**Background**

Forges still load many presses by hand with tongs. The work is hot and heavy, and the press waits for it. An operator of several forging lines needs a six-axis robot arm with a billet gripper, to stand on the floor beside a press, take hot billets from a heater and lay them in the die. The operator runs and repairs the robots with its own fitters.

**Goals**

- Carry 50 kg at the tool flange, gripper included, with its centre up to 150 mm ahead of the flange and 200 mm off its axis.
- Reach 1.8 m from the swing axis to the wrist centre, and swing through a full turn.
- Turn the three main axes at 150°/s or more, and the wrist axes at 200°/s or more.
- Return to a point within ±0.2 mm.
- Grip steel billets of 10 kg, 80 mm across and 240 mm long, hold them through the fastest swing and if the air fails, and report that one is there.
- Let any motor be changed without taking the arm apart. A run into the swing stop may damage only a small, replaceable part.

**Constraints**

- 500 a year.
- At most 750 kg, complete with floor fixing and gripper. The fixing stays within 850 × 850 mm of concrete.
- Tool flange to ISO 9409-1-80-6-M8.
- Supply from a separate controller: three-phase 200 V, 4 kVA. Air at 6 bar.
- Protection to IP54, among scale, spray and radiant heat.
- Moved by forklift, with forks up to 120 × 50 mm, or by crane.
- A fence keeps people out.
- The maker is a machine builder with its own foundry. It has three-axis mills and cannot grind gear flanks. Its tumbler takes nothing longer than 300 mm, so larger parts need their edges broken another way.

---

**What the brief asks of the joints**

1. *Links longer than the reach.* An arm at full stretch can't choose its path. I place the shoulder 145 mm ahead of the swing axis, make the lower arm 870 mm, and set the wrist centre 1,025 mm forward of the elbow and 210 mm above it (1,046 mm direct). Stretched, that is 2,061 mm, so 1.8 m is reached with the elbow bent.

2. *Load cases.* With its centre where the brief allows, the load acts up to 0.38 m from the wrist centre, 1.43 m from the elbow and 2.30 m from the shoulder.
   - J4 and J5: 50 × 9.81 × 0.38 = 186 N m. J6: 50 × 9.81 × 0.2 = 98 N m.
   - J3: 700 N m, plus an estimated 550 N m for the upper arm itself.
   - J2: 1,130 N m from the load, 1,700 N m from the upper arm (140 kg at 1.25 m) and 330 N m from the lower arm, about 3,150 N m. The masses are estimates.

**Keeping weight off the shoulder and elbow**

3. *A gas balancer on J2.* 3,150 N m is more than the 2,900 N m that a 4.4 kW motor and its reducer give continuously. A larger drive would add weight to the turret. A 7,000 N gas balancer acts 158 mm from the shoulder when the lower arm is level, and takes off 1,100 N m. About 2,050 N m remains there. The worst place is some 60° forward of upright, where the balancer's lever is only 98 mm and about 2,250 N m remains.

4. *Wrist motors behind the forearm.* Motors at the wrist would need no long shafts. But three 6 kg motors moved 0.67 m forward add 118 N m at J3, and the shafts saved take off only about 40 N m. That would leave hardly any margin under the 1,350 N m rated. They would also sit near the billet. So they stand behind the gear case and drive three nested shafts through the forearm.

5. *Aluminium beyond the elbow, iron below it.* One kilogram at the wrist costs 10 N m at J3 and 19 N m at J2. Elbow housing, gear case, forearm and wrist castings are A356. Turret and lower arm are ductile iron. J2's peak of 7,300 N m puts about 24 MPa into the lower arm's hollow middle section (some 310 cm³).

**Six drives**

6. Each joint turns on the main bearings of a cycloidal reducer, and J5 on a ball bearing at its other side as well. Rated torque is motor × ratio × efficiency:

| Axis | Need, N m | Drive gives, N m | Reducer, N m |
|---|---|---|---|
| J1 | inertia only | 28 × 114.5 × 0.75 = 2,400 | 2,450 |
| J2 | 2,250 | 28 × 129 × 0.8 = 2,900 | 3,100 |
| J3 | 1,250 | 14 × 121 × 0.8 = 1,350 | 1,570 |
| J4 | 200 | 3.8 × 82 × 0.79 = 245 | 265 |
| J5 | 200 | 3.8 × 82 × 0.75 = 235 | 245 |
| J6 | 100 | 3.8 × 62 × 0.7 = 165 | 167 |

7. *Play where it counts least.* The gear flanks can't be ground after hardening, so each spur mesh keeps 0.09 module of backlash. The motor meshes therefore lie ahead of the reducers. On J1, 0.225 mm at 87.5 mm radius, divided by 36, is 0.15 mm at the wrist centre.

8. *A hollow J1.* A motor on the swing axis would be simpler but would block the cables. It stands beside the axis instead, and drives a hollow reducer through a 22:70 spur pair. Six cables and the air hose climb through a tube of 54 mm bore, from a slack loop in the base that spreads the twist.

**A cranked arm on one cheek**

9. A fork round the shoulder would enclose the lower arm. A single cheek lets the arm bolt onto the reducer's carrier from the free side. The arm's two joint faces are 113 mm apart sideways, which brings the forearm back over the turret's middle plane.

10. *Gear case apart from the elbow housing.* As one casting, it would hide the motor seats from a three-axis mill.

**Running past the end**

11. A fixed J1 stop would cost part of the full turn. A dog under the turret instead throws a lever to either side. The S355 lever bends at about 65 kN and is then replaced; the castings should stay whole. I estimate 2 kJ in the lever and 0.9 kJ in the brake. At 180°/s the load and upper arm alone bring 0.5 × 3.14² × (50 × 2.44² + 140 × 1.4²) = 2.8 kJ, and the lower arm, turret and rotor take that past 2.9 kJ. J1's amplifier therefore caps it at 150°/s, where the same two bring 2.0 kJ. The rest is about 170 kg m² by estimate (84 in the rotor, 30 in the gears, 55 in the arms and turret) and adds 0.5 × 2.62² × 170 = 0.6 kJ. That makes 2.6 kJ against the 2.9 kJ that lever and brake take. J2 and J3 meet polyurethane buffers.

**Holding a hot billet**

12. *Grip by the ends.* This leaves the billet's barrel free for the die. The jaws open to 254 mm and could close to 214 mm. Even at 180°/s and full stretch a 10 kg billet pulls with 10 × 3.14² × 2.44 = 241 N, or 260 N with its weight. Friction holds 2 × 0.3 × 900 = 540 N.

13. *A rail takes the moment.* The jaw force acts 236 mm from the cylinder's axis. At 1,020 N that is 240 N m, which would put 420 MPa into the 18 mm rod. Two carriages 80 mm apart on a size 20 rail take it instead, at about 3 kN each against 17.8 kN. The 50 mm cylinder is left with the straight pull, and its check valves hold the air in.

14. *Heat.* Ceramic spacers part the steel jaws from the aluminium fingers. An infrared sensor watches the billet from behind a stainless shade.

**Making 500 a year**

- Housings: sand castings with cores, mostly 1.5° draft and 3 mm of machining stock. The lower arm is too long for the smaller mills and is machined on a gantry mill.
- Gears: 16MnCr5, turned, hobbed and case-hardened, with ground bores.
- Shafts: 42CrMo4, with ground seats.
- Sheet brackets, base panels and floor plate: laser-cut plate, bent at most once.
- Bought: motors, reducers, bevel pairs, balancer, bearings, seals, linear guide, cylinder, connectors.

**Cables and hoses**

- Three panel sockets separate main power, arm power and signals.
- A 36 mm sleeve runs from turret to elbow on five saddle clamps and one pipe clamp, with free loops for J2 and J3.
- Gripper hoses follow the forearm and loop round the wrist.

**Assembly and service**

1. Upturn the turret; fit the J1 reducer, the dog, and the base with its lever.
2. Set it on the floor plate; add the panel and the J1 motor.
3. Fit the J2 stops, reducer, lower arm and motor. Pin the balancer in empty, then charge it.
4. Build the upper arm on a bench: shafts, gear case with forearm, wrist, motors, J3 reducer. Hang it on the lower arm.
5. Add the remaining harness fittings, forklift brackets and gripper. Set the zeros of J1 to J5 with a gauge in the 6 mm holes on both sides of the joint. J6 has such a hole only in its housing, so its zero is set to the flange's pin hole before the gripper goes on.

Every motor comes off from outside, with the arm propped first, since the joint's brake goes with it. J6's needs the motor guard removed first.

**Check against the brief**

- Payload 50 kg: met for the rated torques of J2 and J4 to J6. Not shown for J3: its margin, about 8%, rests on estimated masses. The upper arm is to be weighed; above 650 N m it must get lighter or J3 a stronger drive. The reducers' tilting moments are to be worked out, and the elbow housing is to be tested.
- Reach: met, 2.06 m against 1.8 m. Full turn: met, ±180°.
- Speeds, one axis at a time: met, 150°/s on J1, where its amplifier caps it, 178°/s on J2 and J3, and 250°/s or more at the wrist, against 150 and 200°/s asked. With the full load held far out, J2's motor must give 2,250 × 3.1 / 0.8 = 8.7 kW and J3's 1,250 × 3.1 / 0.8 = 4.8 kW, above their rated 4.4 and 2.2 kW, so that case is for short moves, to be worked out from the motors' torque curves and tested.
- ±0.2 mm: to be tested. J1's spur play alone is ±0.07 mm.
- Billet grip and detection: sized above for a steady swing. Braking adds to the pull, so the controller's ramps and emergency stop must be worked out to keep it under 540 N. Friction on scale, the grip with the air cut and the sensor's reading are to be tested.
- Motor changes: met. Replaceable swing stop: 2.6 kJ against 2.9 kJ by estimate with J1 capped, to be tested.
- Mass: met, 677 kg of 750. Plot: met, 700 × 760 mm within 850 × 850.
- Flange: met, six M8 on an 80 mm circle, 50 mm recess, 8 mm pin. Air: met, the cylinder works at 6 bar. Supply: 4 kVA can hold only as an average over the cycle, to be tested. For peaks like J2's 8.7 kW the controller gets a capacitor bank, still to be sized from the cycle.
- IP54: to be tested. Radiant heat: not shown. The model shades only the sensor; how hot the aluminium fingers and the hoses get is to be worked out, and shields added if they need them.
- Forks: met for size, pockets 144 × 64 mm inside. Crane: four lifting loops. The brackets and their welds are to be load-tested for both.
- 500 a year: not shown until the machine hours are worked out.

Weak spots, open where a test or measurement is still due:

- The elbow housing is used as cast. With a motor plate of 22 mm I estimate up to ±42 MPa there against about 55 MPa allowable, and a crack would drop the forearm. So the plate is 26 mm thick, which brings that to 42 × (22 / 26)² = 30 MPa, still to be tested. The added 4 mm lie on the motors' side, and the motors' pinions are longer by as much; T6 treatment alone would add only some 5 MPa.
- J2's buffers cushion a slow overrun, not a hit at full speed. That could break the stop and drop the arm, so the controller has a fail-safe speed limit near both ends of J2. It is set from the braking distance, which is still to be measured. J3's buffer sleeve is only 10.5 mm thick, and the load alone brings 0.5 × 3.1² × 50 × 1.43² = 490 J, so J3 needs such a limit too.
- The gripper's hoses hold J4 and J6 together to about one turn.
- The four largest castings, the gripper plate and the harness rail don't fit the tumbler, so their edges are dressed by hand. The floor plate and the three long shafts, also too big for it, are chamfered.

No robot is released before J1's cap and the speed limits of J2 and J3 are set in its controller.

design.py (build123d, millimetres) builds the pieces and their assembly, and ends with product, the parts list, where each made piece names the folder of its shop programs. Its other words: bodies: what moves as one, the first standing still; joins: how the copies of a body hold; joints: a tree, each at 0 in the pose drawn; stops: copies that meet at the end of a range; loops: pins that close a linkage; couples: gears, screws, belts and cables; followers: pushed along until they touch; cables: drawn only; order: each copy with the way it comes from, and how far; show: about six seconds of the product at work; stands: false if it is held, hung or bolted down; mounted: what a wall, door or bench holds; pushed: stays until it is moved on; yearly: how many are made in a year; spec: the ratings, loads, sizes and flows of such a product; drives: what moves each axis; tools: tool points with their payload. Part 1 of 5:

FILE: design.py
"""Six-axis press tending robot, 50 kg, with its floor plate, forklift brackets and billet gripper.

Each link is drawn in its own frame, as it stands with the lower arm upright and the forearm level:
x to the robot's right, y forward, z up, the origin on the axis that carries it.
"""

import math
from bisect import bisect
from dataclasses import dataclass
from functools import cache
from itertools import accumulate

from build123d import *


# ---------------------------------------------------------------- axes and pose
SHOULDER_Y, SHOULDER_Z = 145, 540
ARM_LENGTH = 870
FOREARM_Z, FOREARM_LENGTH = 210, 1025
FLANGE_Y = 175
POSE = {"J1": 72, "J2": -55, "J3": -34, "J4": 42, "J5": -27, "J6": -39}
RANGE = {"J1": (-180, 180), "J2": (-90, 135), "J3": (-80, 206), "J4": (-360, 360), "J5": (-125, 125), "J6": (-360, 360)}
GAUGE_D = 6

# ---------------------------------------------------------------- shop practice
STOCK = 3  # machining stock on castings
DRAFT = 1.5
PLAY = 0.06  # off the diameter of a spigot or journal
TIGHT = 0.03  # on the diameter of a pressed seat
K5, N6, SHRUNK = 0.01, 0.012, 0.025  # on a bearing's shaft seat, off a needle cup's seat, off a keyed hub's bore or a key's seat
DIAMOND_PLAY = 0.02  # off the head of a diamond dowel, over its lands
G7 = 0.03  # the play on the ring of a ball bearing that slides into place
SHIM, COVER_SHIM = 1, 0.5  # DIN 988 packs, made up at assembly in steps of 0.1: behind each bevel gear, and under the side cover
LEAD = 0.6  # lead-in chamfer
EDGE_BREAK = 0.5  # on a plate that is too large to tumble
PITCH = {3: 0.5, 4: 0.7, 5: 0.8, 6: 1, 8: 1.25, 10: 1.5, 12: 1.75, 16: 2, 20: 2.5}
CLEAR = {3: 3.4, 4: 4.5, 5: 5.5, 6: 6.6, 8: 9, 10: 11, 12: 13.5, 16: 18, 20: 22}
HEAD = {3: (5.5, 2.5), 4: (7, 3), 5: (8.5, 4), 6: (10, 5), 8: (13, 6), 10: (16, 8), 12: (18, 10), 20: (30, 17)}  # ISO 4762: head, socket
WASHER = {8: (15, 1.6), 10: (18, 2)}  # ISO 10644: the captive washers of screws that bear on aluminium

# ---------------------------------------------------------------- floor plate and base
FLOOR_T, FLOOR_W, FLOOR_D, ANCHOR_L = 25, 700, 760, 80
ANCHORS = [(x, y) for x in (-310, -105, 105, 310) for y in (-335, 335)] + [(310, 0)]
FOOT_W, FOOT_T, FOOT_FACE = 440, 25, 23
FOOT_BOLTS = [(i * a, j * b) for a, b in ((155, 190), (190, 155)) for i in (-1, 1) for j in (-1, 1)]
DRUM_R, DRUM_Z, COLLAR_R, COLLAR_Z = 190, 122, 177, 146
BASE_WEB = (55, 85)  # under and upper face of the web that carries the reducer
BOX_X, BOX_W, BOX_Z = -345, 244, 160  # connector box
PANEL_W, PANEL_H, PANEL_T, PANEL_Z, SOCKET_T = 236, 150, 4, 79, 4.6
PANEL_SCREWS = [(u, v) for u in (-109, 109) for v in (-56, 0, 56)]
SOCKET_PITCH, SOCKET_W = 62, 57  # three Han 16 B housings stand upright; their width is taken over the locking levers
SOCKETS, SOCKET_CUT, SOCKET_SCREWS = [(k * SOCKET_PITCH - 12, 0) for k in (-1, 0, 1)], (35, 86), [(u, v) for u in (-16, 16) for v in (-51.5, 51.5)]
HATCH_Y, HATCH_AT, HATCH_SIZE, BATTERY_WINDOW = 117, (-275, 82), (114, 102), (84, 88)  # the battery cover, in the side of the box
HATCH_SCREWS = [(u, v) for u in (-50, 50) for v in (-36, 36)]
BOARD_AT, BOARD_W, BOARD_H, BOARD_T, BOARD_LIFT = (0, -19), 64, 44, 1.6, 10
BOARD_SCREWS = [(u, v) for u in (-28, 28) for v in (-18, 18)]
BOARD_CELLS, BOARD_OUT = [(-12, -14), (12, -14)], (0, 12)
BATTERY_AT, BATTERY_SCREWS = (0, 24), [(-33, 0), (33, 0)]
AIR_AT, UNION_D, UNION_L, EARTH_AT = (86, 18), 16, 20, (86, -8)
TUNNEL_X, CLAMP_Z, CLAMP_T, CLAMP_SCREWS = -200, 30, 16, [(-81, 0), (81, 0)]  # the harness is clamped where it enters the tunnel
# each lead through J1: diameter, place across the clamp, place in the cable tube, radius and height of its loop in the base
LEADS = {"J1 power": (17, -37, (14, 6), -53, 9), "J2 power": (17, -57, (-4, 16), -71, 10), "J1 signal": (7, -10, (21, -6), -22, 22), "J2 signal": (7, -21, (9, 20), -52, 22),
         "arm power": (20, 8, (-13, -2), 64, 32), "arm signal": (10, 30, (-11, -18), 82, 29), "air": (8, 52, (0, -15), 84, 38)}
SWING_DRAIN_R, SWING_DRAIN_Z = 90, 68
WELL_FLOOR_Z, WELL_DRAINS, WELL_DRAIN_Y = 80, (-50, 50), 138  # two slots let water and scale out of the well, 15 below the J1 seal
NOTCH_X, LOCATOR_X, WEEP_DEPTH = -140, 160, 0.8
# J1's stop: a dog under the turret throws a lever to either side of its pocket, so that the turret gets a little over one turn
# The lever is the part that gives. Its flank and tail bear on the pocket, which spares the pin, and at about 65 kN it bends until it lies in the block's mouth.
# That takes 2 kJ, and the brake 0.9 kJ on the way, against 2.6 kJ at full load and J1's capped speed. A bent lever is replaced.
LEVER_AT, LEVER_Z, LEVER_T, LEVER_W, LEVER_SWING, LEVER_PIN_D, LEVER_PLAY = (-312, 0), 165, 25, 36, 21, 18, 0.3
LEVER_TAIL, LEVER_FULCRUM, LEVER_L, LEVER_BEND, LEVER_SHANK_L = 26, 50, 111, 29, 20
STOP_BLOCK_X, STOP_BLOCK_W, STOP_BLOCK_Z = (-339, -222), 216, 192  # the forklift brackets pass 7 above it
DOG_R, DOG_D, DOG_SHANK, DOG_Z, DOG_FACE_Z, DOG_LUG_Z = 202, 38, 36, 166, 204, 248
SWING_GAUGE = (-87, -205)  # on the turret

# ---------------------------------------------------------------- J1 and turret
RING_R, RING_Z, RING_BOLT_R, RING_BOLT_Z = 178, (149, 200), 165, 168
RING_ANGLES = [16.5 + 22.5 * k for k in range(16)]
SWING_BOLT_R, SWING_PILOT, SWING_SPIGOT, SWING_TOP = 100, 140, 304, 166
SWING_MODULE, SWING_TEETH, SWING_GEAR_Z = 2.5, (22, 70), 182
SWING_HUB, SWING_HUB_BOLT_R, SWING_WEB = 72, 45, 12
SWING_CENTRES = SWING_MODULE * sum(SWING_TEETH) / 2
SWING_MOTOR_ANGLE, SWING_MOTOR_Z = -80, 254
CABLE_TUBE_D, CABLE_TUBE_BORE, CABLE_TUBE_Z = 60, 54, 66
DECK_X, DECK_Y, DECK_Z = 195, (-200, 154), (208, 240)
DECK_MID, DECK_PAD_Z = sum(DECK_Z) / 2, DECK_Z[1] - 2
# rows: height, left, right, rear, front, fullness
CHEEK = [(226, -188, -92, -128, 148, 5), (285, -190, -100, -140, 172, 5), (345, -188, -98, -148, 208, 5), (405, -180, -88, -138, 238, 5),
         (465, -164, -72, -96, 256, 4.5), (520, -146, -63, -44, 250, 4), (570, -132, -62, 2, 230, 4), (610, -122, -64, 48, 200, 4)]
CHEEK_ROOM = [(250, -166, -118, -40, 132, 4), (300, -167, -123, -40, 158, 4), (360, -164, -119, -40, 194, 4), (412, -156, -110, -40, 216, 4)]
SHOULDER_R, SHOULDER_X = 142, (-140, -54)
SHOULDER_MOTOR_X, SHOULDER_FACE_X = -55, -25
CHEEK_HOLLOW = [(-118, 256, 22), (-5, 256, 22), (-5, 500, 14), (-122, 392, 70)]
CHEEK_WINDOW, CHEEK_FLOOR_X, TOOLING_PAD = (-55, 380), -152, (110, 385)
# J2's stops: just past each end of the range a flat pad on the lower arm meets the whole length of a buffer
STRIKERS, STRIKER_X, STRIKER_END = [(-106, 140), (119, 163)], (-45, 26), 26  # y, z on the lower arm
BUFFER_D, BUFFER_BORE, BUFFER_X, BUFFER_GAP = 70, 41, (-48, 12), 1  # the sleeve is stretched by 1 onto its pin
STOP_PIN_D, STOP_HEAD_D, STOP_SHANK_L, STOP_BOSS_R = 40, 46, 55, 36  # the head lies 12 below the buffer's face
BRACKET_Y, BRACKET_T, BRACKET_BOLT, BRACKET_ROOT = (-158, 112), 20, 27, (-14, 22)
POCKET_W, POCKET_H, POCKET_L, POCKET_WALL, POCKET_R, POCKET_AT = 160, 80, 40, 8, 16, (180, 84)
LOOP_X, STRUT_BOLT_X = 198, 44  # the bolt is parked there for the transport strut
STRIP_T, STRIP_HOLES, STRIP_CLAMP, SADDLE_SPAN, SADDLE_T, LINER_T, SLEEVE_D = 6, (-12, 12), 90, 60, 2, 2, 36
DECK_SADDLES, DECK_ANGLE_Y, DECK_ANGLE_SCREWS = [(20, 314), (150, 314)], -211, [(128, -180), (156, -180)]
DECK_BOX_AT = (160, -100)

# ---------------------------------------------------------------- lower arm and balancer
# rows: height, left, right, rear, front, fullness, parting
BEAM = [(30, -40, 80, -130, 130, 4, 0), (130, -42, 86, -104, 118, 4, 0), (260, -36, 95, -68, 110, 4, 0), (420, -6, 110, -88, 104, 4, 0),
        (560, 48, 148, -102, 102, 4, 0), (690, 100, 190, -114, 110, 4, 0), (780, 113, 199, -116, 116, 4, 0), (850, 116, 194, -116, 116, 4, 0)]
BEAM_ROOM = [(90, -28, 66, -98, 106, 3.5, 0), (260, -22, 80, -55, 97, 3.5, 0), (420, 8, 96, -75, 91, 3.5, 0),
             (560, 62, 134, -89, 89, 3.5, 0), (690, 114, 174, -101, 97, 3.5, 0), (800, 127, 180, -92, 92, 3.5, 0)]
FOOT_HUB_X, TOP_HUB_X, ELBOW_R = (-51, 98), (108, 210), 128
BALANCER_X, BALANCER_R = 176, 46
LOW_PIVOT, TOP_PIVOT = (68, 353), (25, 480)  # y, z on the turret and on the lower arm
PIN_FACE_X, PIN_SHANK, PIN_SHANK_L, PIN_COLLAR_L, PIN_D, EYE_W = 127, 32, 36, 25, 30, 48
PIN_FACE_D, PIN_FACE_WALL = 116, 14  # a pad inside the lower arm keeps this wall behind the whole face
CAP_R, CAP_H, CAP_BOLT_R = 53, 20, 44
RAIL_SCREWS, RAIL_CLAMPS = [(-78, -8), (-108, -8), (-93, 12)], [(-28, -30), (-305, -42)]
ARM_STRIP_ANGLE, ARM_STRIP_TURN, ARM_STRIP_R, ARM_STRIP_X = -38, -5, 66, 212

# ---------------------------------------------------------------- elbow and forearm
ELBOW_X, ELBOW_MOTOR_X = (42, 106), 70
# rows: forward, bottom, top, left, right, fullness
NECK = [(50, -114, 114, 36, 102, 4), (140, -82, 98, 0, 101, 4), (220, -48, 99, -44, 68, 4), (290, -16, 106, -76, 24, 4), (350, 16, 140, -96, 0, 4),
        (420, 54, 172, -108, -12, 4), (452, 66, 176, -110, -12, 4)]  # a closed box that rises between the motors and meets the plate behind the gear case
NECK_ROOM = [(134, -66, 84, 17, 80, 3.5), (220, -34, 86, -29, 53, 3.5), (290, -2, 92, -58, 9, 3.5), (350, 30, 124, -74, -14, 3.5), (424, 70, 157, -92, -27, 3.5)]
NECK_WINDOWS, NECK_WINDOW_D = [(195, 22), (350, 76)], (54, 40)  # they carry the core; where the neck is slimmest, the window is smaller and its wall thicker
HORN_AT, HORN_D, HORN_X, HORN_BUFFER_D = (219, 108), 50, (106, 150), 70  # the J3 stop: it meets the lower arm just past each end of the range
HORN_BUTTRESS = [(44, 12, 48, 36), (84, 3, 12, 33), (HORN_X[0], 0, 0, HORN_D / 2 + 4)]  # rows: x, set back, drop, radius
PLATE_Y, CASE_Y, NECK_LOBE = (438, 464), 560, (-62, 100)  # the lobe leaves room on the plate for the neck's fillet
WRIST_MOTOR_ANGLES = {"J4": 62, "J5": 160, "J6": -52}
WRIST_MODULE, WRIST_TEETH = 2, (26, 52)
WRIST_CENTRES = WRIST_MODULE * sum(WRIST_TEETH) / 2
WHEEL_W, WHEEL_Y = 13, {"J6": 470, "J5": 489, "J4": 508}
PINION_L, PINION_W, END_PINION_W, PINION_HUB = 57, 15, 19, 32  # the end pinion's teeth are wider, so that it serves J6 and, turned round, J4
# The J4 shaft is located by its own bearing alone. It stands clear of the reducer, and a wave spring closes the stack of wheels and bearings behind it
ROLL_END_PLAY, WAVE_FITTED, WAVE_FREE, WAVE_T, WAVE_D, WAVES = 1.5, 2.5, 3.8, 0.7, (45.2, 54), 4
CASE_BOLT_Y, CASE_PAD_Z, SUMP_ANGLE, SUMP_Z = 512, 356, 234, 89
GUARD_Y, GUARD_Z, GUARD_T, GUARD_SCREWS = 105, 103, 6, [(x, 177) for x in (30, 48, 66)]
GUARD_BOX_AT = (-76, 155)
PIPE_CLAMP_X, PIPE_CLAMP_SIZE, PIPE_CLAMP_SUNK, PIPE_CLAMP_SCREWS = 27, (30, 71, 58), 14, [(0, -26), (0, 26)]  # DIN 3015-1, group 5: it holds the sleeve ahead of the box
TUBE_R, FOREARM_BOLT_R, FOREARM_FLANGE_T, FOREARM_SPIGOT, FOREARM_SPIGOT_L = 62, 72, 20, 96, 5.8
FOREARM_SCREW_Y = CASE_Y - 14  # the heads lie inside the gear case
COLLAR_Y, ROLL_R = (755, 845), 88
ROLL_SEAL, ROLL_WEB_Y = (50, 68, 8), (774, 788)  # the seal and the web that close J4's grease room
BAND_Y, BAND_ANGLE, BAND_EYE, BAND_EYE_R = (668, 700), 40, 26, 76

# ---------------------------------------------------------------- wrist
WRIST_FLANGE_Y, WRIST_FLANGE_R, WRIST_R, WRIST_X = (-156, -140), 68, 47, (-45, 48)
# rows: forward, side, side, bottom, top, fullness, parting
WRIST_NECK = [(-146, -46, 46, -45, 45, 2.6, 0), (-122, -43, 43, -38, 38, 3, 0), (-95, -42, 42, -36, 36, 3, 0), (-60, -42, 42, -36, 36, 3.5, 0), (-10, -42, 42, -42, 42, 4, 0)]
TILT_R, TILT_X, TILT_GAP, SIDE_R, NOSE_R, NOSE_Y, NOSE_PORT_Y = 78, (-72, 88), 51, 57, 62, 140, 101
SIDE_MODULE, SIDE_TEETH, SIDE_GEAR_X, SIDE_GEAR_W, SIDE_FLOOR_X = 2, 41, 71, 12, 60
CROSS_Y = SIDE_MODULE * SIDE_TEETH
SIDE_COVER_T, BEND_COVER_H, TRUNNION_SPIGOT, TRUNNION_BOLT_R = 17, 32, 56, 34
SUPPORT_X, SUPPORT_SEAL = 28, (50, 72, 7)  # J5's support bearing, and the lip seal outside it
BEVEL_LARGE, BEVEL_SMALL = (2, 25, 19), (1.5, 22, 11)  # module, teeth, toe
SMALL_PASSAGE, LARGE_PASSAGE = 37, 56  # the gears go in through these, 35.1 and 52.8 over their tips
SMALL_BACK, BEND_PINION_BACK, BEND_WHEEL_BACK = 36, 72, 41  # from the apex to the shoulder behind each hub and its shim
NEEDLE_BORE, NEEDLE_OD, NEEDLE_L, NEEDLE_NEEDLE, NEEDLE_N, NEEDLE_WALL = 18, 24, 12, 2, 24, 1.0  # HK 1812
KEY_W, KEY_L, KEY_SUNK, KEY_RISE = 5, 16, 3, 2.3  # DIN 6885 A 5 x 5 x 16
TOOL_D, TOOL_T, TOOL_BOLT_R, TOOL_BORE, TOOL_PIN = 100, 15, 40, 50, 8  # ISO 9409-1-80-6-M8
BEARINGS = {"6202": (15, 35, 11), "6302": (15, 42, 13), "6006": (30, 55, 13), "6910": (50, 72, 12)}

# ---------------------------------------------------------------- gripper
GRIP_W, GRIP_Z, GRIP_T = 400, (-118, 55), 15
CYLINDER_X, CYLINDER_AT, CYLINDER_W, CYLINDER_H, JAW_STROKE = (30, 116), (55, -4), 88, 72, (-30, 10)
SLIDE_Z, SLIDE_T, SLIDE_LEG = (-100, 40), 20, 30
# profile rail, size 20, with two carriages: they take the jaw's moment off the cylinder
GUIDE_X, GUIDE_Z, GUIDE_H, GUIDE_SCREWS = (-60, 148), -78, 30, (-46, 14, 74, 134)
CARRIAGES, CARRIAGE_W, CARRIAGE_SCREWS = (15, 95), 44, [(u, v) for u in (-18, 18) for v in (-16, 16)]
SPARE_HOLES = [*((186, z) for z in (-90, -67, -23, 0)), (143, 47), (172, 47), (157, 20)]
CYLINDER_SCREWS = [(x, CYLINDER_AT[1] + v) for x in (58, 82) for v in (-35, 35)]
FINGER_X, FINGER_T, FINGER_SCREWS, POST_T = 180, 15, [(CYLINDER_AT[0], z) for z in (-80, -30, 20)], 30
POST_SCREWS = (-92, -66, 6, 32)
GRIP_BORE, CLIP_SCREW = 40, (94, 44)
JAW_AT, JAW_SIZE, JAW_SCREWS, SPACER_T = (130, -228), (40, 24, 52), (-11, 11), 6
HOOP_X, HOOP_Z = (-45, 80), -111
# The sensor's bracket is bent back so that the sensor looks at the middle of the jaws, and it shades the sensor's body and lead from the billet
SHIELD_X, SHIELD_Z, SHIELD_T, SHIELD_L, SENSOR_TILT = (-33, 37), (-104, -121), 2, 40, 35
SENSOR_X, SENSOR_DOWN, SENSOR_D, SENSOR_SPAN, SENSOR_NUT = 2, 20, 18, (-28, 8), (24, 4)

# ---------------------------------------------------------------- junction boxes
ELBOW_BOX_SIZE, ELBOW_BOX_EARS = (104, 64, 58), [(-59, 0), (79, 0)]
DECK_BOX_SIZE, DECK_BOX_EARS = (80, 54, 72), [(-47, 0), (47, 0)]
# outlets: side, place on it, and the width across flats of the gland or push-in fitting
GLAND_L = 20
ELBOW_OUTLETS = {"sleeve": ("+X", (0, 29), 46),  # the inlet: a conduit gland whose seal has a hole for each of the two trunks and the air hose
                 "J3 power": ("-X", (-18, 36), 24), "J3 signal": ("-X", (18, 36), 15),
                 "J4 power": ("+Z", (12, -18), 20), "J4 signal": ("+Z", (-12, -18), 15),
                 "J5 power": ("+Z", (-36, -18), 20), "J5 signal": ("+Z", (-36, 12), 15),
                 "J6 power": ("+Z", (38, 10), 20), "J6 signal": ("+Z", (38, -16), 15),
                 "close": ("-Y", (-12, 14), 14), "open": ("-Y", (-12, 38), 14), "sensor": ("-Y", (12, 26), 15)}
DECK_OUTLETS = {"in": ("+X", (17, 20), 15), "out": ("+X", (-17, 52), 15)}


# ================================================================ ways of placing and shaping
AXES = {"X": (Vector(1, 0, 0), Vector(0, 1, 0), Vector(0, 0, 1)),
        "Y": (Vector(0, 1, 0), Vector(1, 0, 0), Vector(0, 0, 1)),
        "Z": (Vector(0, 0, 1), Vector(1, 0, 0), Vector(0, 1, 0))}
UPRIGHT = Plane((0, 0, 0), x_dir=(0, 0, 1), z_dir=(0, 1, 0))
FORWARD = Plane((0, 0, 0), x_dir=(0, 1, 0), z_dir=(0, 0, 1))
FLIP = Rot(180, 0, 0)
STANDING = (Align.CENTER, Align.CENTER, Align.MIN)


def way(side):
    return AXES[side[1]][0] * (1 if side[0] == "+" else -1)


def spots(side, level, pairs=((0, 0),)):
    """Points at a level along the side's axis; pairs give the two other coordinates in the order x, y, z."""
    normal, first, second = AXES[side[1]]
    return [normal * level + first * u + second * v for u, v in pairs]


def on(side, point):
    """The plane through a point that looks toward a side."""
    return Plane(point, x_dir=AXES[side[1]][1], z_dir=way(side))


def polar(radius, angle, centre=(0, 0)):
    return centre[0] + radius * math.cos(math.radians(angle)), centre[1] + radius * math.sin(math.radians(angle))


def ring(radius, angles, centre=(0, 0)):
    return [polar(radius, angle, centre) for angle in angles]


def about(centres, offsets):
    return [(x + u, y + v) for x, y in centres for u, v in offsets]


def evenly(count, first=0):
    return tuple(first + 360 * k / count for k in range(count))


def outline(points):
    """A face inside corners (u, v), or (u, v, radius) where the corner is rounded."""
    with BuildSketch() as sketch:
        with BuildLine():
            Polyline(*[p[:2] for p in points], close=True)
        make_face()
        for u, v, radius in (p for p in points if len(p) == 3):
            fillet(sketch.vertices().sort_by_distance((u, v, 0))[0], radius)
    return sketch.face()


def oblong(u0, u1, v0, v1, radius=0):
    return [(u, v, radius) if radius else (u, v) for u, v in ((u0, v0), (u1, v0), (u1, v1), (u0, v1))]


def window(centre, size, radius=2):
    (u, v), (w, h) = centre, size
    return oblong(u - w / 2, u + w / 2, v - h / 2, v + h / 2, radius)


def turned(profile, side="+Z", centre=(0, 0)):
    """A profile of (radius, height) revolved about a side's axis."""
    with BuildPart() as part:
        revolve(Plane.XZ * outline(profile), Axis.Z)
    return on(side, spots(side, 0, [centre])[0]) * part.part


def sleeve(outer, bore, z0, z1, side="+Z", centre=(0, 0)):
    return turned(oblong(bore / 2, outer / 2, z0, z1), side, centre)


def prism(points, axis, start, end, taper=0):
    """An outline across an axis, extruded from one level to another; taper narrows it toward the end."""
    plane = {"X": Plane.YZ.offset(start), "Y": Plane.XZ.offset(-start), "Z": Plane.XY.offset(start)}[axis]
    face, along = plane * (outline(points) if isinstance(points, list) else points), AXES[axis][0] * math.copysign(1, end - start)
    with BuildPart() as part:
        extrude(face if face.normal_at().dot(along) > 0 else -face, abs(end - start), taper=taper)
    return part.part


def block(points, axis, start, end, edge):
    """A drafted prism whose far edges are rounded."""
    with BuildPart() as part:
        add(prism(points, axis, start, end, DRAFT))
        fillet(part.faces().sort_by(Axis((0, 0, 0), AXES[axis][0]))[-1 if end > start else 0].edges(), edge)
    return part.part


def roofed(shape, axis, low, high, pull):
    """A shape that lies in the parting, with its two ends drafted away from it."""
    reach = 400
    lean = reach * math.tan(math.radians(1.1))
    points = [(low, 0), (low + lean, reach), (high - lean, reach), (high, 0), (high - lean, -reach), (low + lean, -reach)]
    across = next(a for a in "XYZ" if a not in axis + pull)
    return shape & prism(points if axis < pull else [p[::-1] for p in points], across, -1200, 1200)


def section(x, y0, y1, z0, z1, n, mid, slope):
    """A rounded outline across X. n: 2 an ellipse, 6 nearly square. Both halves lean in from the parting, mid, by slope."""
    y, half, edges = (y0 + y1) / 2, (y1 - y0) / 2, []
    for high in (z1 - mid, z0 - mid):
        lean = slope * abs(high)
        turns = [k * math.pi / 400 for k in range(401)]
        rise = [abs(math.sin(t)) ** (2 / n) if 0 < k < 400 else 0 for k, t in enumerate(turns)]
        fine = [Vector(x, y + (half - lean * r) * math.copysign(abs(math.cos(t)) ** (2 / n), math.cos(t)), mid + high * r) for t, r in zip(turns, rise)]
        run = [0, *accumulate((b - a).length for a, b in zip(fine, fine[1:]))]
        marks = [(bisect(run, s := run[-1] * k / 12) - 1, s) for k in range(1, 12)]
        points = [fine[0], *(fine[i] + (fine[i + 1] - fine[i]) * ((s - run[i]) / (run[i + 1] - run[i])) for i, s in marks), fine[-1]]
        ways = [Vector(0, -lean, sense * high).normalized() * (run[-1] / 12) for sense in (1, -1)]
        edges.append(Edge.make_spline(points, ways, parameters=list(range(13)), scale=False))
    return Wire(edges)


def even(rows, count=16):
    """Rows at even steps, on curves that pass through the given ones and never overshoot them."""
    steps = [math.hypot(b[0] - a[0], max(abs(v - u) for u, v in zip(a[1:5], b[1:5]))) for a, b in zip(rows, rows[1:])]
    rates = [[(v - u) / h for u, v in zip(a, b)] for a, b, h in zip(rows, rows[1:], steps)]
    slopes = [rates[0], *([2 * p * q / (p + q) if p * q > 0 else 0 for p, q in zip(a, b)] for a, b in zip(rates, rates[1:])), rates[-1]]
    out = []
    for i in range(count):
        s, k = i * sum(steps) / (count - 1), 0
        while k < len(steps) - 1 and s > steps[k]:
            s, k = s - steps[k], k + 1
        t, h = s / steps[k], steps[k]
        out.append([(1 + 2 * t) * (1 - t) ** 2 * a + t * (1 - t) ** 2 * h * p + t * t * (3 - 2 * t) * b + t * t * (t - 1) * h * q
                    for a, b, p, q in zip(rows[k], rows[k + 1], slopes[k], slopes[k + 1])])
    return out


def flowing(rows, at):
    """A smooth solid through rows of sections."""
    rows = [(*r[:6], r[6] if len(r) > 6 else (r[3] + r[4]) / 2) for r in rows]
    return Solid.make_loft([at * section(*r, math.tan(math.radians(DRAFT))) for r in even(rows)])


# ================================================================ machined features
@dataclass
class Seat:
    """A round face or bore, open toward a side. points: the middle of each floor; cored: the hole that is there before; boss: a spigot left standing."""
    what: str
    side: str
    points: list
    d: float
    high: float
    cored: float = 0
    boss: float = 0
    fit: bool = False
    lead: bool = True

    def shape(self):
        r, b = self.d / 2, self.boss / 2
        mouth = [(r, self.high - LEAD), (r + LEAD, self.high)] if self.fit and self.lead and not b else [(r, self.high)]
        middle = [(b - LEAD, self.high), (b, self.high - LEAD)] if self.fit and b else [(b, self.high)]
        return turned([(b, 0), (r, 0), *mouth, *middle])


@dataclass
class BackSeat(Seat):
    """A round face that is cut from the far side of its wall, through the bore in its middle."""
    wall: float = 0


@dataclass
class Flat:
    """A pad or pocket with round corners; turn: its angle about its middle."""
    what: str
    side: str
    points: list
    w: float
    h: float
    high: float
    corner: float = 8.5
    turn: float = 0

    def shape(self):
        with BuildPart() as part:
            with BuildSketch():
                if 2 * self.corner < self.h:
                    RectangleRounded(self.w, self.h, self.corner, rotation=self.turn)
                else:
                    SlotOverall(self.w, self.h, rotation=self.turn)
            extrude(amount=self.high)
        return part.part


@dataclass
class Holes:
    """Holes from points on a face. kind: drill, flat (for a square bottom), ream or tap; depth: of the full diameter or the thread, or the wall that they pass."""
    what: str
    side: str
    points: list
    d: float
    depth: float
    kind: str = "drill"
    through: bool = False
    fine: float = 0

    @property
    def pitch(self):
        return self.fine or PITCH[self.d]

    @property
    def drill(self):
        return self.d - self.pitch if self.kind == "tap" else self.d - 0.2 if self.kind == "ream" else self.d

    @property
    def drilled(self):
        return self.depth + (0 if self.through or self.kind in ("drill", "flat") else 3 * self.pitch if self.kind == "tap" else 1.5)

    def shape(self):
        r, core = self.d / 2, self.drill / 2
        if self.through or self.kind == "flat":
            return turned(oblong(0, r, -self.depth, 0))
        pilot = [(core, -self.depth), (core, -self.drilled)] if core < r else []
        return turned([(0, 0), (r, 0), (r, -self.depth), *pilot, (0, -self.drilled - core * math.tan(math.radians(20)))])


def cutters(feature):
    shape = feature.shape()
    return [on(feature.side, point) * shape for point in feature.points]


def machine(features):
    """Cuts a list of features from the part that is being built."""
    for feature in features:
        add(cutters(feature), mode=Mode.SUBTRACT)


def tapped(features):
    """The threads among a list of features."""
    return [{"male": False, "d": f.d, "pitch": f.pitch, "from": list(p), "to": list(p - way(f.side) * f.depth)}
            for f in features if isinstance(f, Holes) and f.kind == "tap" for p in f.points]


def grease_ports(side, points, high, wall):
    """Spot faces and threads for M10 x 1 plugs, DIN 908."""
    return [Seat("grease port faces", side, points, 17, high), Holes("grease ports", side, points, 10, wall, "tap", through=True, fine=1)]


def gauge_hole(axis, side, level, pair):
    return Holes(f"{axis} gauge hole", side, spots(side, level, [pair]), GAUGE_D, GAUGE_D, "ream")


@dataclass(frozen=True)
class Motor:
    """AC servo motor with brake and absolute encoder. The flange lies on z = 0, the shaft points to -z."""
    name: str
    kg: float
    frame: float
    length: float
    cap: float
    pilot: float
    bolt_r: float
    screw: int
    flange: float
    shaft: float
    shoulder: float
    tip: float
    key: float
    key_rise: float
    tip_screw: int
    socket: float  # level of the power socket
    rotor: float  # over the magnets
    stator: float

    @property
    def bolts(self):
        return ring(self.bolt_r, evenly(4, 45))

    @property
    def cap_r(self):
        return min(40, self.frame / 2 - 21)

    @property
    def sockets(self):
        """Power and encoder socket on the terminal box."""
        half, end = self.frame / 2, self.length - self.cap
        socket = lambda side, level, pair, d=14: Holes("socket", side, spots(side, level, [pair]), d, 9, "tap", through=True, fine=1)
        if self.frame < 100:
            return [socket("+Z", self.socket, (half + 15, v)) for v in (-13, 13)]
        side, sense = ("+Y", 1) if self.frame > 150 else ("-Y", -1)
        return [socket("+X", half + 22, (0, self.socket), 32), socket(side, sense * self.frame / 4, (half + 11.5, end - (22 if self.frame > 150 else 72)))]


BIG_MOTOR = Motor("AC servo motor 200 V 4.4 kW, 28 N m, peak 71 N m, 4000 rpm, with 24 V brake 43 N m and absolute encoder", 22, 160, 190, 16, 110, 92, 10, 17, 28, 42, 72, 8, 3.3, 8, 108, 104, 150)
ELBOW_MOTOR = Motor("AC servo motor 200 V 2.2 kW, 14 N m, peak 36 N m, 4000 rpm, with 24 V brake 20 N m and absolute encoder", 14, 130, 215, 26, 110, 72.5, 8, 12, 24, 42, 76, 8, 3.3, 8, 156, 62, 114)
WRIST_MOTOR = Motor("AC servo motor 200 V 1 kW, 3.8 N m, peak 11 N m, 4000 rpm, with 24 V brake 6 N m and absolute encoder", 6, 90, 180, 30, 70, 50, 6, 9, 19, 27, 79, 6, 2.8, 6, 80, 43, 74)


@dataclass(frozen=True)
class Reducer:
    """Sealed cycloidal reducer with its own main bearings. The case seats on z = 0; case, flange and carrier are (diameter, from, to)."""
    name: str
    ratio: int
    kg: tuple  # case, carrier, input
    case: tuple
    flange: tuple
    carrier: tuple
    bore: float
    case_bolts: tuple  # screw, radius, angles
    carrier_bolts: tuple
    pilot: float
    dowel: tuple  # diameter, radius, angle; it goes as deep as it is thick into the carrier and into the link

    def case_ring(self, centre=(0, 0)):
        return ring(*self.case_bolts[1:], centre)

    def carrier_ring(self, centre=(0, 0)):
        return ring(*self.carrier_bolts[1:], centre)

    def dowel_hole(self, side, level, centre=(0, 0)):
        d = self.dowel[0]
        return Holes("carrier dowel", side, spots(side, level, [polar(*self.dowel[1:], centre)]), d, d + 0.5, "ream")


CLUSTERS = evenly(3, 20)
SWING_REDUCER, SWING_RATIO = "hollow cycloidal reducer, 36 to 1, 2450 N m, with main bearings and seal", 36
SHOULDER_REDUCER = Reducer("two-stage cycloidal reducer, 129 to 1, 3100 N m, with main bearings and seal", 129, (9.2, 16, 0.72), (208, -5, 82), (250, 0, 32), (180, 2, 95), 50,
                           (10, 114, evenly(16, 11.25)), (12, 72, tuple(c + a for c in CLUSTERS for a in (-36, -18, 0, 18, 36))), 90, (10, 72, 80))
ELBOW_REDUCER = Reducer("two-stage cycloidal reducer, 121 to 1, 1570 N m, with main bearings and seal", 121, (6.4, 13, 0.58), (194, -5, 66), (224, 0, 60), (182, 2, 77), 44,
                        (8, 104, evenly(12, 15)), (10, 79, tuple(c + a for c in CLUSTERS for a in (-21, -7, 7, 21))), 90, (10, 72, 80))
ROLL_REDUCER = Reducer("hollow cycloidal reducer, 41 to 1, 265 N m, with crossed roller bearing and seal", 41, (2.2, 5.1, 0.7), (146, -45, 19), (176, 0, 15), (134, -43, 24), 60,
                       (6, 80.5, evenly(12, 15)), (8, 58, tuple(c + a for c in evenly(4) for a in (-15, 15))), 80, (6, 58, 0))
BEND_REDUCER = Reducer("cycloidal reducer, 41 to 1, 245 N m, with main bearings and seal", 41, (2, 2.4, 0.37), (120, -20, 24), (150, 0, 12), (94, -27, 28), 30,
                       (6, 68, evenly(12, 15)), (8, 38, evenly(6, 30)), 56, (6, 38, 0))
TWIST_REDUCER = Reducer("cycloidal reducer, 31 to 1, 167 N m, with crossed roller bearing and seal", 31, (1.4, 1.4, 0.17), (96, -32, 17), (124, 0, 16), (80, -22, 20), 24,
                        (5, 56, evenly(8, 22.5)), (6, 32.5, evenly(6, 15)), 40, (6, 30, 52))


# ================================================================ base
SWING_BOLTS = ring(SWING_BOLT_R, evenly(12, 15))
SWING_DRAIN = spots("+Y", DRUM_R - 3, [(0, SWING_DRAIN_Z)])
BASE_CUTS = [
    Flat("mounting face", "-Z", spots("-Z", 0, [(-70, 0)]), 660, 520, STOCK, corner=40),
    Seat("reducer screw faces", "-Z", spots("-Z", BASE_WEB[0], SWING_BOLTS), 22, 4),
    Flat("weep groove", "-Z", spots("-Z", WEEP_DEPTH, [(0, 177)]), 96, 16, WEEP_DEPTH, corner=8, turn=90),  # lets water out of the harness room
    Flat("notch", "-Z", spots("-Z", 8, [(NOTCH_X, 2 - FOOT_W / 2)]), 26, 19, 8, corner=9.5),
    Seat("reducer face", "+Z", spots("+Z", BASE_WEB[1]), 256, STOCK, cored=70),
    Seat("reducer pilot", "+Z", spots("+Z", BASE_WEB[1] - 5), SWING_PILOT, 5, cored=70, fit=True),
    Seat("seal seat", "+Z", spots("+Z", BASE_WEB[1] - 14), 80, 9, cored=70, fit=True),
    Seat("foot screw faces", "+Z", spots("+Z", FOOT_FACE, FOOT_BOLTS), 40, STOCK),
    Holes("reducer screws", "+Z", spots("+Z", BASE_WEB[1], SWING_BOLTS), CLEAR[12], BASE_WEB[1] - BASE_WEB[0], through=True),
    Holes("foot screws", "-Z", spots("-Z", 0, FOOT_BOLTS), CLEAR[20], FOOT_T, through=True),
    Flat("panel face", "-X", spots("-X", BOX_X, [(0, PANEL_Z)]), 320, 240, 8, corner=40),
    Holes("panel screws", "-X", spots("-X", BOX_X, [(u, PANEL_Z + v) for u, v in PANEL_SCREWS]), 6, 12, "tap"),
    Holes("clamp screws", "-X", spots("-X", TUNNEL_X, about([(0, CLAMP_Z)], CLAMP_SCREWS)), 6, 12, "tap"),
    *(Flat("lever pocket", "+Z", spots("+Z", LEVER_Z, [polar((LEVER_FULCRUM - LEVER_TAIL) / 2, turn, LEVER_AT)]), LEVER_FULCRUM + LEVER_TAIL + LEVER_W, LEVER_W,
           STOP_BLOCK_Z - LEVER_Z, corner=10.5, turn=turn) for turn in (LEVER_SWING, -LEVER_SWING)),
    Holes("lever pin", "+Z", spots("+Z", LEVER_Z, [LEVER_AT]), LEVER_PIN_D - 2, LEVER_SHANK_L + 1, "ream"),
    gauge_hole("J1", "+Z", BOX_Z, (SWING_GAUGE[1], -SWING_GAUGE[0])),
    Holes("J1 drain hole", "+Z", spots("+Z", BASE_WEB[1], [(0, SWING_DRAIN_R)]), 8, BASE_WEB[1] - SWING_DRAIN_Z + 4),
    Seat("J1 drain face", "+Y", SWING_DRAIN, 17, 3),
    Holes("J1 drain port", "+Y", SWING_DRAIN, 10, 10, "tap", fine=1),
    Holes("J1 drain way", "+Y", SWING_DRAIN, 7.5, DRUM_R - 3 - SWING_DRAIN_R),
    Flat("well drains", "+Y", spots("+Y", WELL_DRAIN_Y, [(x, WELL_FLOOR_Z + 4) for x in WELL_DRAINS]), 30, 16, DRUM_R - WELL_DRAIN_Y, corner=8),
    Flat("battery cover face", "+Y", spots("+Y", HATCH_Y, [HATCH_AT]), HATCH_SIZE[0] + 4, HATCH_SIZE[1] + 4, BOX_W / 2 - HATCH_Y, corner=10.5),
    Holes("battery cover screws", "+Y", spots("+Y", HATCH_Y, about([HATCH_AT], HATCH_SCREWS)), 5, 10, "tap"),
]
# drilled first, to hold the casting on the mill
BASE_JIG = [Holes("locating holes", "+Z", spots("+Z", FOOT_T, [(x, y) for x in (-105, 105) for y in (-205, 205)]), 8, FOOT_T + STOCK, through=True),
            Holes("hold-down holes", "+Z", spots("+Z", BASE_WEB[1] + STOCK, ring(82, evenly(6))), 8, BASE_WEB[1] - BASE_WEB[0] + 2 * STOCK, through=True)]


def stop_block_outline():
    """Its mouth opens from the two edges that the lever bends over."""
    (back, front), angle = STOP_BLOCK_X, LEVER_SWING + LEVER_BEND
    x, y = polar(LEVER_W / 2, LEVER_SWING + 90, polar(LEVER_FULCRUM, LEVER_SWING, LEVER_AT))
    half = [(back, 62, 8), (front - 36, STOP_BLOCK_W / 2, 8), (front, STOP_BLOCK_W / 2, 6), (front, y + (front - x) * math.tan(math.radians(angle)), 6), (*polar(-14, angle, (x, y)), 6)]
    return [(u, -v, radius) for u, v, radius in half] + half[::-1]


@cache
def base_skin():
    half = FOOT_W / 2
    with BuildPart() as part:
        add(block(oblong(-half, half, -half, half, 10), "Z", -STOCK, FOOT_T, 2))
        add(turned([(0, 10), (DRUM_R + 9, 10), (DRUM_R + 8, FOOT_T - 1), (DRUM_R, FOOT_T + 5, 8), (DRUM_R - 2, DRUM_Z, 6),
                    (COLLAR_R, DRUM_Z, 3), (COLLAR_R - 1, COLLAR_Z, 2), (0, COLLAR_Z)]))
        add(block(oblong(90, 206, -128, 128, 14), "Z", 10, 112, 6))
        fillet(part.edges(Select.NEW), 5)
        add(block(oblong(-230, -110, -116, 116, 14), "Z", 10, 118, 6))
        fillet(part.edges(Select.NEW), 5)
        add(block(oblong(BOX_X - 6, -186, -BOX_W / 2, BOX_W / 2, 9), "Z", -STOCK, BOX_Z, 4))
        add(block(oblong(LOCATOR_X - 12, LOCATOR_X + 12, -half - 7, 10 - half, 4), "Z", -STOCK, 14, 2))  # locating pad
        add(block(stop_block_outline(), "Z", BOX_Z - 8, STOP_BLOCK_Z, 2))
        fillet(part.edges(Select.NEW), 3)
        # the well for the reducer, with its raised face
        add(turned([(0, BASE_WEB[1] + STOCK), (122, BASE_WEB[1] + STOCK), (126, WELL_FLOOR_Z, 3), (159, WELL_FLOOR_Z, 6), (161.5, COLLAR_Z + 1), (0, COLLAR_Z + 1)]), mode=Mode.SUBTRACT)
    return part.part


@cache
def base_room():
    """The way of the harness from the connector box to the middle"""
    with BuildPart() as part:
        add(block(oblong(90, 182, -104, 104, 16), "Z", -20, BASE_WEB[0] - STOCK, 8))
        add(turned([(0, -20), (144, -20), (141, BASE_WEB[0] - STOCK, 10), (36, BASE_WEB[0] - STOCK, 8), (35, 100), (0, 100)]))
        add(prism(oblong(-70, 70, 10, 49, 12), "X", -210, -100))
        add(prism(oblong(-100, 100, 13, 130, 12), "X", BOX_X - 20, TUNNEL_X))
        add(prism(window(HATCH_AT, BATTERY_WINDOW, 6), "Y", 80, BOX_W / 2 + 4))
    return part.part


def make_base():
    with BuildPart() as part:
        add(base_skin())
        add(base_room(), mode=Mode.SUBTRACT)
        machine(BASE_JIG + BASE_CUTS)
    return part.part


# ================================================================ turret
SHOULDER = (SHOULDER_Y, SHOULDER_Z)
BUFFERS = [polar(z, 90 - end, polar(y + math.copysign(BUFFER_D / 2 + BUFFER_GAP, y), -end, SHOULDER)) for (y, z), end in zip(STRIKERS, RANGE["J2"])]
SWING_MOTOR_AT = polar(SWING_CENTRES, SWING_MOTOR_ANGLE)
SWING_MOTOR_BOLTS = ring(BIG_MOTOR.bolt_r, evenly(4, 45), SWING_MOTOR_AT)  # the motor stands square, so that the balancer clears its plug
BRACKET_BOLTS = [(y + s * BRACKET_BOLT, DECK_MID) for y in BRACKET_Y for s in (-1, 1)]
DECK_BOX_SCREWS = [(DECK_BOX_AT[0], DECK_BOX_AT[1] + u) for u, _ in DECK_BOX_EARS]
DECK_PORTS = spots("+Z", DECK_PAD_Z, [(36, 122), (36, 70)])
SHOULDER_PORTS = spots("-X", SHOULDER_MOTOR_X, ring(89, (90, 270), SHOULDER))
GEAR_ROOM_Z = 216
TURRET_CUTS = [
    Seat("J1 reducer face", "-Z", spots("-Z", RING_Z[1]), 2 * RING_R + 6, STOCK, cored=290),
    Seat("J1 reducer pilot", "-Z", spots("-Z", RING_Z[1] + 6), SWING_SPIGOT, 6, cored=290, fit=True),
    Seat("cable tube bore", "-Z", spots("-Z", DECK_Z[1] + 1), CABLE_TUBE_D, DECK_Z[1] + 1 - GEAR_ROOM_Z, cored=50, fit=True),
    Holes("J1 reducer screws", "-Z", spots("-Z", RING_Z[1], ring(RING_BOLT_R, RING_ANGLES)), 12, 21, "tap"),
    Seat("dog face", "-Z", spots("-Z", DOG_FACE_Z, [(0, DOG_R)]), DOG_D + 3, STOCK),
    Seat("dog bore", "-Z", spots("-Z", DOG_LUG_Z + 1, [(0, DOG_R)]), DOG_SHANK, DOG_LUG_Z + 1 - DOG_FACE_Z, fit=True, lead=False),
    Holes("J1 gauge hole", "-Z", spots("-Z", DECK_Z[0], [SWING_GAUGE]), GAUGE_D, 18, "ream", through=True),
    Seat("J1 motor face", "+Z", spots("+Z", SWING_MOTOR_Z, [SWING_MOTOR_AT]), 210, STOCK, cored=100),
    Seat("J1 motor pilot", "+Z", spots("+Z", SWING_MOTOR_Z - 8, [SWING_MOTOR_AT]), BIG_MOTOR.pilot, 8, cored=100, fit=True),
    Flat("connector box pad", "+Z", spots("+Z", DECK_PAD_Z, [DECK_BOX_AT]), 62, 116, STOCK),
    Flat("harness bracket pad", "+Z", spots("+Z", DECK_PAD_Z, [(143, -185)]), 68, 50, STOCK),
    Holes("harness bracket screws", "+Z", spots("+Z", DECK_PAD_Z, DECK_ANGLE_SCREWS), 8, 13, "tap"),
    Holes("J1 motor screws", "+Z", spots("+Z", SWING_MOTOR_Z, SWING_MOTOR_BOLTS), 10, 21, "tap"),
    Holes("connector box screws", "+Z", spots("+Z", DECK_PAD_Z, DECK_BOX_SCREWS), 5, 9, "tap"),
    gauge_hole("J2", "+Y", SHOULDER_Y + SHOULDER_R, (-66, SHOULDER_Z)),
    *grease_ports("+Z", DECK_PORTS, STOCK, DECK_PAD_Z - GEAR_ROOM_Z),
    Seat("J2 reducer face", "+X", spots("+X", SHOULDER_FACE_X, [SHOULDER]), 256, STOCK, cored=100),
    Seat("J2 reducer pilot", "+X", spots("+X", SHOULDER_FACE_X - 6, [SHOULDER]), SHOULDER_REDUCER.case[0], 6, cored=100, fit=True),
    Seat("balancer post face", "+X", spots("+X", PIN_FACE_X, [LOW_PIVOT]), 70, STOCK),
    Seat("balancer pin bore", "+X", spots("+X", PIN_FACE_X - PIN_SHANK_L - 2, [LOW_PIVOT]), PIN_SHANK, PIN_SHANK_L + 2, fit=True),
    Seat("stop pin bores", "+X", spots("+X", BUFFER_X[0] - STOP_SHANK_L - 2, BUFFERS), STOP_PIN_D, STOP_SHANK_L + 2, fit=True, lead=False),
    Holes("J2 reducer screws", "+X", spots("+X", SHOULDER_FACE_X, SHOULDER_REDUCER.case_ring(SHOULDER)), 10, 21, "tap"),
    Flat("right bracket pads", "+X", spots("+X", DECK_X, [(y, DECK_MID) for y in BRACKET_Y]), 96, 38, STOCK + 1),
    Holes("right bracket screws", "+X", spots("+X", DECK_X, BRACKET_BOLTS), 12, 23, "tap"),
    Seat("J2 motor face", "-X", spots("-X", SHOULDER_MOTOR_X, [SHOULDER]), 209, STOCK + 2, cored=100),
    Seat("J2 motor pilot", "-X", spots("-X", SHOULDER_MOTOR_X + 8, [SHOULDER]), BIG_MOTOR.pilot, 8, cored=100, fit=True),
    Holes("J2 motor screws", "-X", spots("-X", SHOULDER_MOTOR_X, ring(BIG_MOTOR.bolt_r, evenly(4, 45), SHOULDER)), 10, 15.5, "tap"),
    Holes("J2 grease ports", "-X", SHOULDER_PORTS, 10, SHOULDER_FACE_X - 6 - SHOULDER_MOTOR_X, "tap", through=True, fine=1),
    Flat("left bracket pads", "-X", spots("-X", -DECK_X, [(y, DECK_MID) for y in BRACKET_Y]), 96, 38, STOCK + 1),
    Seat("tooling pad", "-X", spots("-X", -DECK_X, [TOOLING_PAD]), 32, STOCK),
    Holes("left bracket screws", "-X", spots("-X", -DECK_X, BRACKET_BOLTS), 12, 23, "tap"),
]

# drilled first, to hold the casting on the mill
TURRET_JIG = [Holes("locating holes", "+Z", spots("+Z", DECK_Z[1], [(155, 132), (66, -190), (-155, -172), (-105, -172)]), 8, DECK_Z[1] - DECK_Z[0], through=True),
              Holes("cable tie holes", "+X", spots("+X", CHEEK_FLOOR_X, [(-98, 280), (-62, 280), (-100, 350), (-32, 440)]), 8, 40, through=True)]


@cache
def turret_skin():
    left, right = SHOULDER_X
    y, z = LOW_PIVOT
    with BuildPart() as part:
        add(flowing(CHEEK, UPRIGHT))
        add(turned([(0, left), (SHOULDER_R + 0.5, left, 18), (SHOULDER_R - 1, right, 3), (126, right), (125, SHOULDER_FACE_X + STOCK), (0, SHOULDER_FACE_X + STOCK)], "+X", SHOULDER))
        # the hollow behind the cheek's rim
        add(block(CHEEK_HOLLOW, "X", -58, CHEEK_FLOOR_X, 10), mode=Mode.SUBTRACT)
        add(block(oblong(-DECK_X + 1, DECK_X - 1, *DECK_Y, 8), "Z", *DECK_Z, 2))
        fillet(part.edges(Select.NEW), 3)
        add(turned([(0, RING_Z[1] - STOCK), (RING_R - 0.5, RING_Z[1] - STOCK), (RING_R, DECK_Z[0]), (RING_R - 1, DECK_Z[1] - 3, 4), (0, DECK_Z[1] - 3)]))
        for v in BRACKET_Y:
            add(prism(oblong(-DECK_X - STOCK, DECK_X + STOCK, v - 39, v + 39, 3), "Z", DECK_Z[0], DECK_Z[1] - 1, DRAFT))
        add(turned([(0, -DECK_X - STOCK), (12, -DECK_X - STOCK), (20, -175), (0, -175)], "+X", TOOLING_PAD))  # third foot for the mill
        top = SWING_MOTOR_Z + STOCK
        add(turned([(0, 230), (79, 230), (75, 246, 6), (74, top), (0, top)], "+Z", SWING_MOTOR_AT))
        add([turned([(0, 230), (11.5, 230), (10.5, top), (0, top)], "+Z", at) for at in SWING_MOTOR_BOLTS])
        face, mouth = BUFFER_X[0], STOP_PIN_D / 2 + 0.8  # the bosses of the stop pins, with their lead-in cast
        add([turned([(0, root), (STOP_BOSS_R + 2, root), (STOP_BOSS_R, face, 2), (mouth, face), (mouth - 2, face - 2), (0, face - 2)], "+X", at) for at, root in zip(BUFFERS, (-122, -146))])
        add(block([(-66, 140), (66, 140), (34, DOG_R + 36, 28), (-34, DOG_R + 36, 28)], "Z", RING_Z[1] + 2, DOG_LUG_Z, 4))  # lug for the dog
        add(turned([(0, -92), (3, -92), (13, -60, 3), (0, -59)], "+X", polar(SHOULDER_R - 3, 200, SHOULDER)))  # datum boss
        add(block([(y - 45, 230), (y + 60, 230), (y + 33, z + 36, 34), (y - 33, z + 36, 34)], "X", PIN_FACE_X - 3, 76, 8))
        fillet(part.edges(Select.NEW), 4)
        add(turned([(0, 110), (34, 110), (32, PIN_FACE_X + STOCK), (0, PIN_FACE_X + STOCK)], "+X", LOW_PIVOT))
        add(block(oblong(-130, -45, DECK_Y[0] - 14, DECK_Y[0] + 20, 8), "Z", DECK_Z[0], 226, 3))  # lug for the zero gauge
    return part.part


@cache
def turret_rooms():
    """Gear room, motor well, the cheek's hollow and its cable window"""
    with BuildPart() as gears:
        add(turned([(0, 150), (150, 150), (148, GEAR_ROOM_Z, 2), (0, GEAR_ROOM_Z)]))
        add(sleeve(52, 0, 200, SWING_MOTOR_Z + STOCK))
        add(sleeve(102, 0, GEAR_ROOM_Z + 14, SWING_MOTOR_Z + STOCK, "+Z", SWING_MOTOR_AT))
        add(sleeve(65, 0, 200, 240, "+Z", SWING_MOTOR_AT))
    floor = SHOULDER_MOTOR_X - STOCK
    well = turned([(0, -240), (113.5, -240), (107, floor, 3), (51, floor), (49.5, 30), (0, 30)], "+X", SHOULDER)
    y, z = CHEEK_WINDOW
    with BuildPart() as cheek:
        add(flowing(CHEEK_ROOM, UPRIGHT))
        add(prism([(-30, 390), (70, 390), (30, 480, 10), (-30, 468)], "X", -140, -116))
        add(prism(oblong(y - 30, y + 30, z - 55, z + 35, 28), "X", -240, -120))
    return [gears.part, well, cheek.part]


def make_turret():
    with BuildPart() as part:
        add(turret_skin())
        add(turret_rooms(), mode=Mode.SUBTRACT)
        machine(TURRET_JIG + TURRET_CUTS)
    return part.part


# ================================================================ lower arm
TOP = (0, ARM_LENGTH)
FOOT_FACE_X = SHOULDER_FACE_X + SHOULDER_REDUCER.carrier[2]
TOP_FACE_X = ELBOW_X[1] + ELBOW_REDUCER.carrier[2]
FOOT_SCREW_X, TOP_SCREW_X = FOOT_FACE_X + 15, TOP_FACE_X + 14
ARM_STRIP_AT = polar(ARM_STRIP_R, ARM_STRIP_ANGLE, TOP)
FOOT_PORTS = spots("+X", FOOT_HUB_X[1] - 10, ring(106, (200, 320)))
TOP_PORTS = spots("+X", TOP_HUB_X[1] - 12, ring(104, (80, 200), TOP))
ARM_CUTS = [
    Seat("shoulder rim", "-X", spots("-X", FOOT_HUB_X[0]), 2 * SHOULDER_R + 6, STOCK, cored=254),
    Seat("elbow rim", "-X", spots("-X", TOP_HUB_X[0], [TOP]), 2 * ELBOW_R + 6, STOCK, cored=230),
    Seat("J2 carrier face", "-X", spots("-X", FOOT_FACE_X), 192, STOCK, cored=84),
    Seat("J3 carrier face", "-X", spots("-X", TOP_FACE_X, [TOP]), 192, STOCK, cored=84),
    Seat("J2 carrier pilot", "-X", spots("-X", FOOT_FACE_X + 6), SHOULDER_REDUCER.pilot, 6, cored=84, fit=True),
    Seat("J3 carrier pilot", "-X", spots("-X", TOP_FACE_X + 6, [TOP]), ELBOW_REDUCER.pilot, 6, cored=84, fit=True),
    Seat("J2 screw wells", "+X", spots("+X", FOOT_SCREW_X, SHOULDER_REDUCER.carrier_ring()), 20, 11.5),
    Seat("J3 screw wells", "+X", spots("+X", TOP_SCREW_X, ELBOW_REDUCER.carrier_ring(TOP)), 21, 10.5),
    *(Flat("J3 screw recesses", "+X", spots("+X", TOP_SCREW_X + 4, [polar(ELBOW_REDUCER.carrier_bolts[1] - 1, angle, TOP)]), 45, 26, 7, corner=13, turn=angle + 90)
      for angle in (cluster + aside for cluster in CLUSTERS for aside in (-14, 0, 14))),
    Seat("balancer boss face", "+X", spots("+X", PIN_FACE_X, [TOP_PIVOT]), PIN_FACE_D, 14),
    Seat("balancer pin bore", "+X", spots("+X", PIN_FACE_X - PIN_SHANK_L - 2, [TOP_PIVOT]), PIN_SHANK, PIN_SHANK_L + 2, fit=True),
    Seat("harness strip pad", "+X", spots("+X", ARM_STRIP_X, [ARM_STRIP_AT]), 52, STOCK),
    Seat("J2 drain port faces", "+X", FOOT_PORTS, 17, 8),
    Seat("J3 drain port faces", "+X", TOP_PORTS, 17, 10),
    Holes("J2 carrier screws", "+X", spots("+X", FOOT_SCREW_X, SHOULDER_REDUCER.carrier_ring()), CLEAR[12], FOOT_SCREW_X - FOOT_FACE_X, through=True),
    Holes("J3 carrier screws", "+X", spots("+X", TOP_SCREW_X, ELBOW_REDUCER.carrier_ring(TOP)), CLEAR[10], TOP_SCREW_X - TOP_FACE_X, through=True),
    Holes("harness strip screws", "+X", spots("+X", ARM_STRIP_X, [polar(u, ARM_STRIP_TURN + 90, ARM_STRIP_AT) for u in STRIP_HOLES]), 6, 12, "tap"),
    SHOULDER_REDUCER.dowel_hole("-X", FOOT_FACE_X),
    ELBOW_REDUCER.dowel_hole("-X", TOP_FACE_X, TOP),
    gauge_hole("J2", "+Y", SHOULDER_R, (FOOT_HUB_X[0] + 9, 0)),
    gauge_hole("J3", "+Z", ARM_LENGTH + ELBOW_R, (TOP_HUB_X[0] + 12, 0)),
]
# Grease that passes a reducer's seal gathers in its cup, and is let out here.
ARM_JIG = [Holes("drain ports", "+X", FOOT_PORTS + TOP_PORTS, 10, 14, "tap", through=True, fine=1)]


def hub(radius, span, edge, centre):
    """A barrel of the lower arm, with a crowned outer face."""
    rim, crown = span[0] - STOCK, span[1]
    with BuildPart() as part:
        with BuildSketch(Plane.XZ) as sketch:
            with BuildLine():
                Polyline((radius, crown - 9), (radius, rim), (0, rim), (0, crown))
                ThreePointArc((0, crown), (radius / 2, crown - 3), (radius, crown - 9))
            make_face()
            fillet(sketch.vertices().sort_by_distance((radius, crown - 9, 0))[0], edge)
        revolve(axis=Axis.Z)
    return on("+X", spots("+X", 0, [centre])[0]) * part.part


@cache
def arm_skin():
    with BuildPart() as part:
        add(flowing(BEAM, UPRIGHT))
        add(hub(SHOULDER_R, FOOT_HUB_X, 20, (0, 0)))
        fillet(part.edges(Select.NEW), 12)
        add(hub(ELBOW_R, TOP_HUB_X, 18, TOP))
        fillet(part.edges(Select.NEW), 12)
        add(turned([(0, 85), (70, 85), (57, 116, 20), (55, PIN_FACE_X + STOCK), (0, PIN_FACE_X + STOCK)], "+X", TOP_PIVOT))
        fillet(part.edges(Select.NEW), 6)
        add(turned([(0, 198), (27, 198), (23, ARM_STRIP_X + STOCK), (0, ARM_STRIP_X + STOCK)], "+X", ARM_STRIP_AT))
        add([block(oblong(*STRIKER_X, 60, z + STRIKER_END, 8), "Y", 0, y, 3) for y, z in STRIKERS])  # the pads run out of the hub
        # two small datum bosses on the elbow barrel
        add([turned([(0, 160), (3, 160), (11, 192, 3), (0, 193)], "+X", at) for at in ring(ELBOW_R - 4, (138, 180), TOP)])
    return part.part


@cache
def arm_room():
    """The two reducer cups and the hollow between them"""
    pad_r, pad_x = PIN_FACE_D / 2 + 8, PIN_FACE_X - PIN_FACE_WALL
    with BuildPart() as part:
        add(flowing(BEAM_ROOM, UPRIGHT))
        add(turned([(0, 78), (28, 78, 8), (34, pad_x, 6), (pad_r, pad_x, 20), (pad_r + 45, 150), (0, 150)], "+X", TOP_PIVOT), mode=Mode.SUBTRACT)
        for radius, rim, face, centre in ((130, FOOT_HUB_X[0], FOOT_FACE_X, (0, 0)), (117, TOP_HUB_X[0], TOP_FACE_X, TOP)):
            add(turned([(0, rim - 8), (radius, rim - 8), (radius - 2, face + 4, 5), (95, face + 4), (92, face - STOCK), (43, face - STOCK), (42, face + 8, 2), (0, face + 8)], "+X", centre))
    return part.part


def make_lower_arm():
    with BuildPart() as part:
        add(arm_skin())
        add(arm_room(), mode=Mode.SUBTRACT)
        machine(ARM_CUTS + ARM_JIG)
    return part.part


# ================================================================ elbow housing and gear case
# The gear case is a casting of its own, so that a three-axis mill reaches the motor seats
LINE = (0, FOREARM_Z)
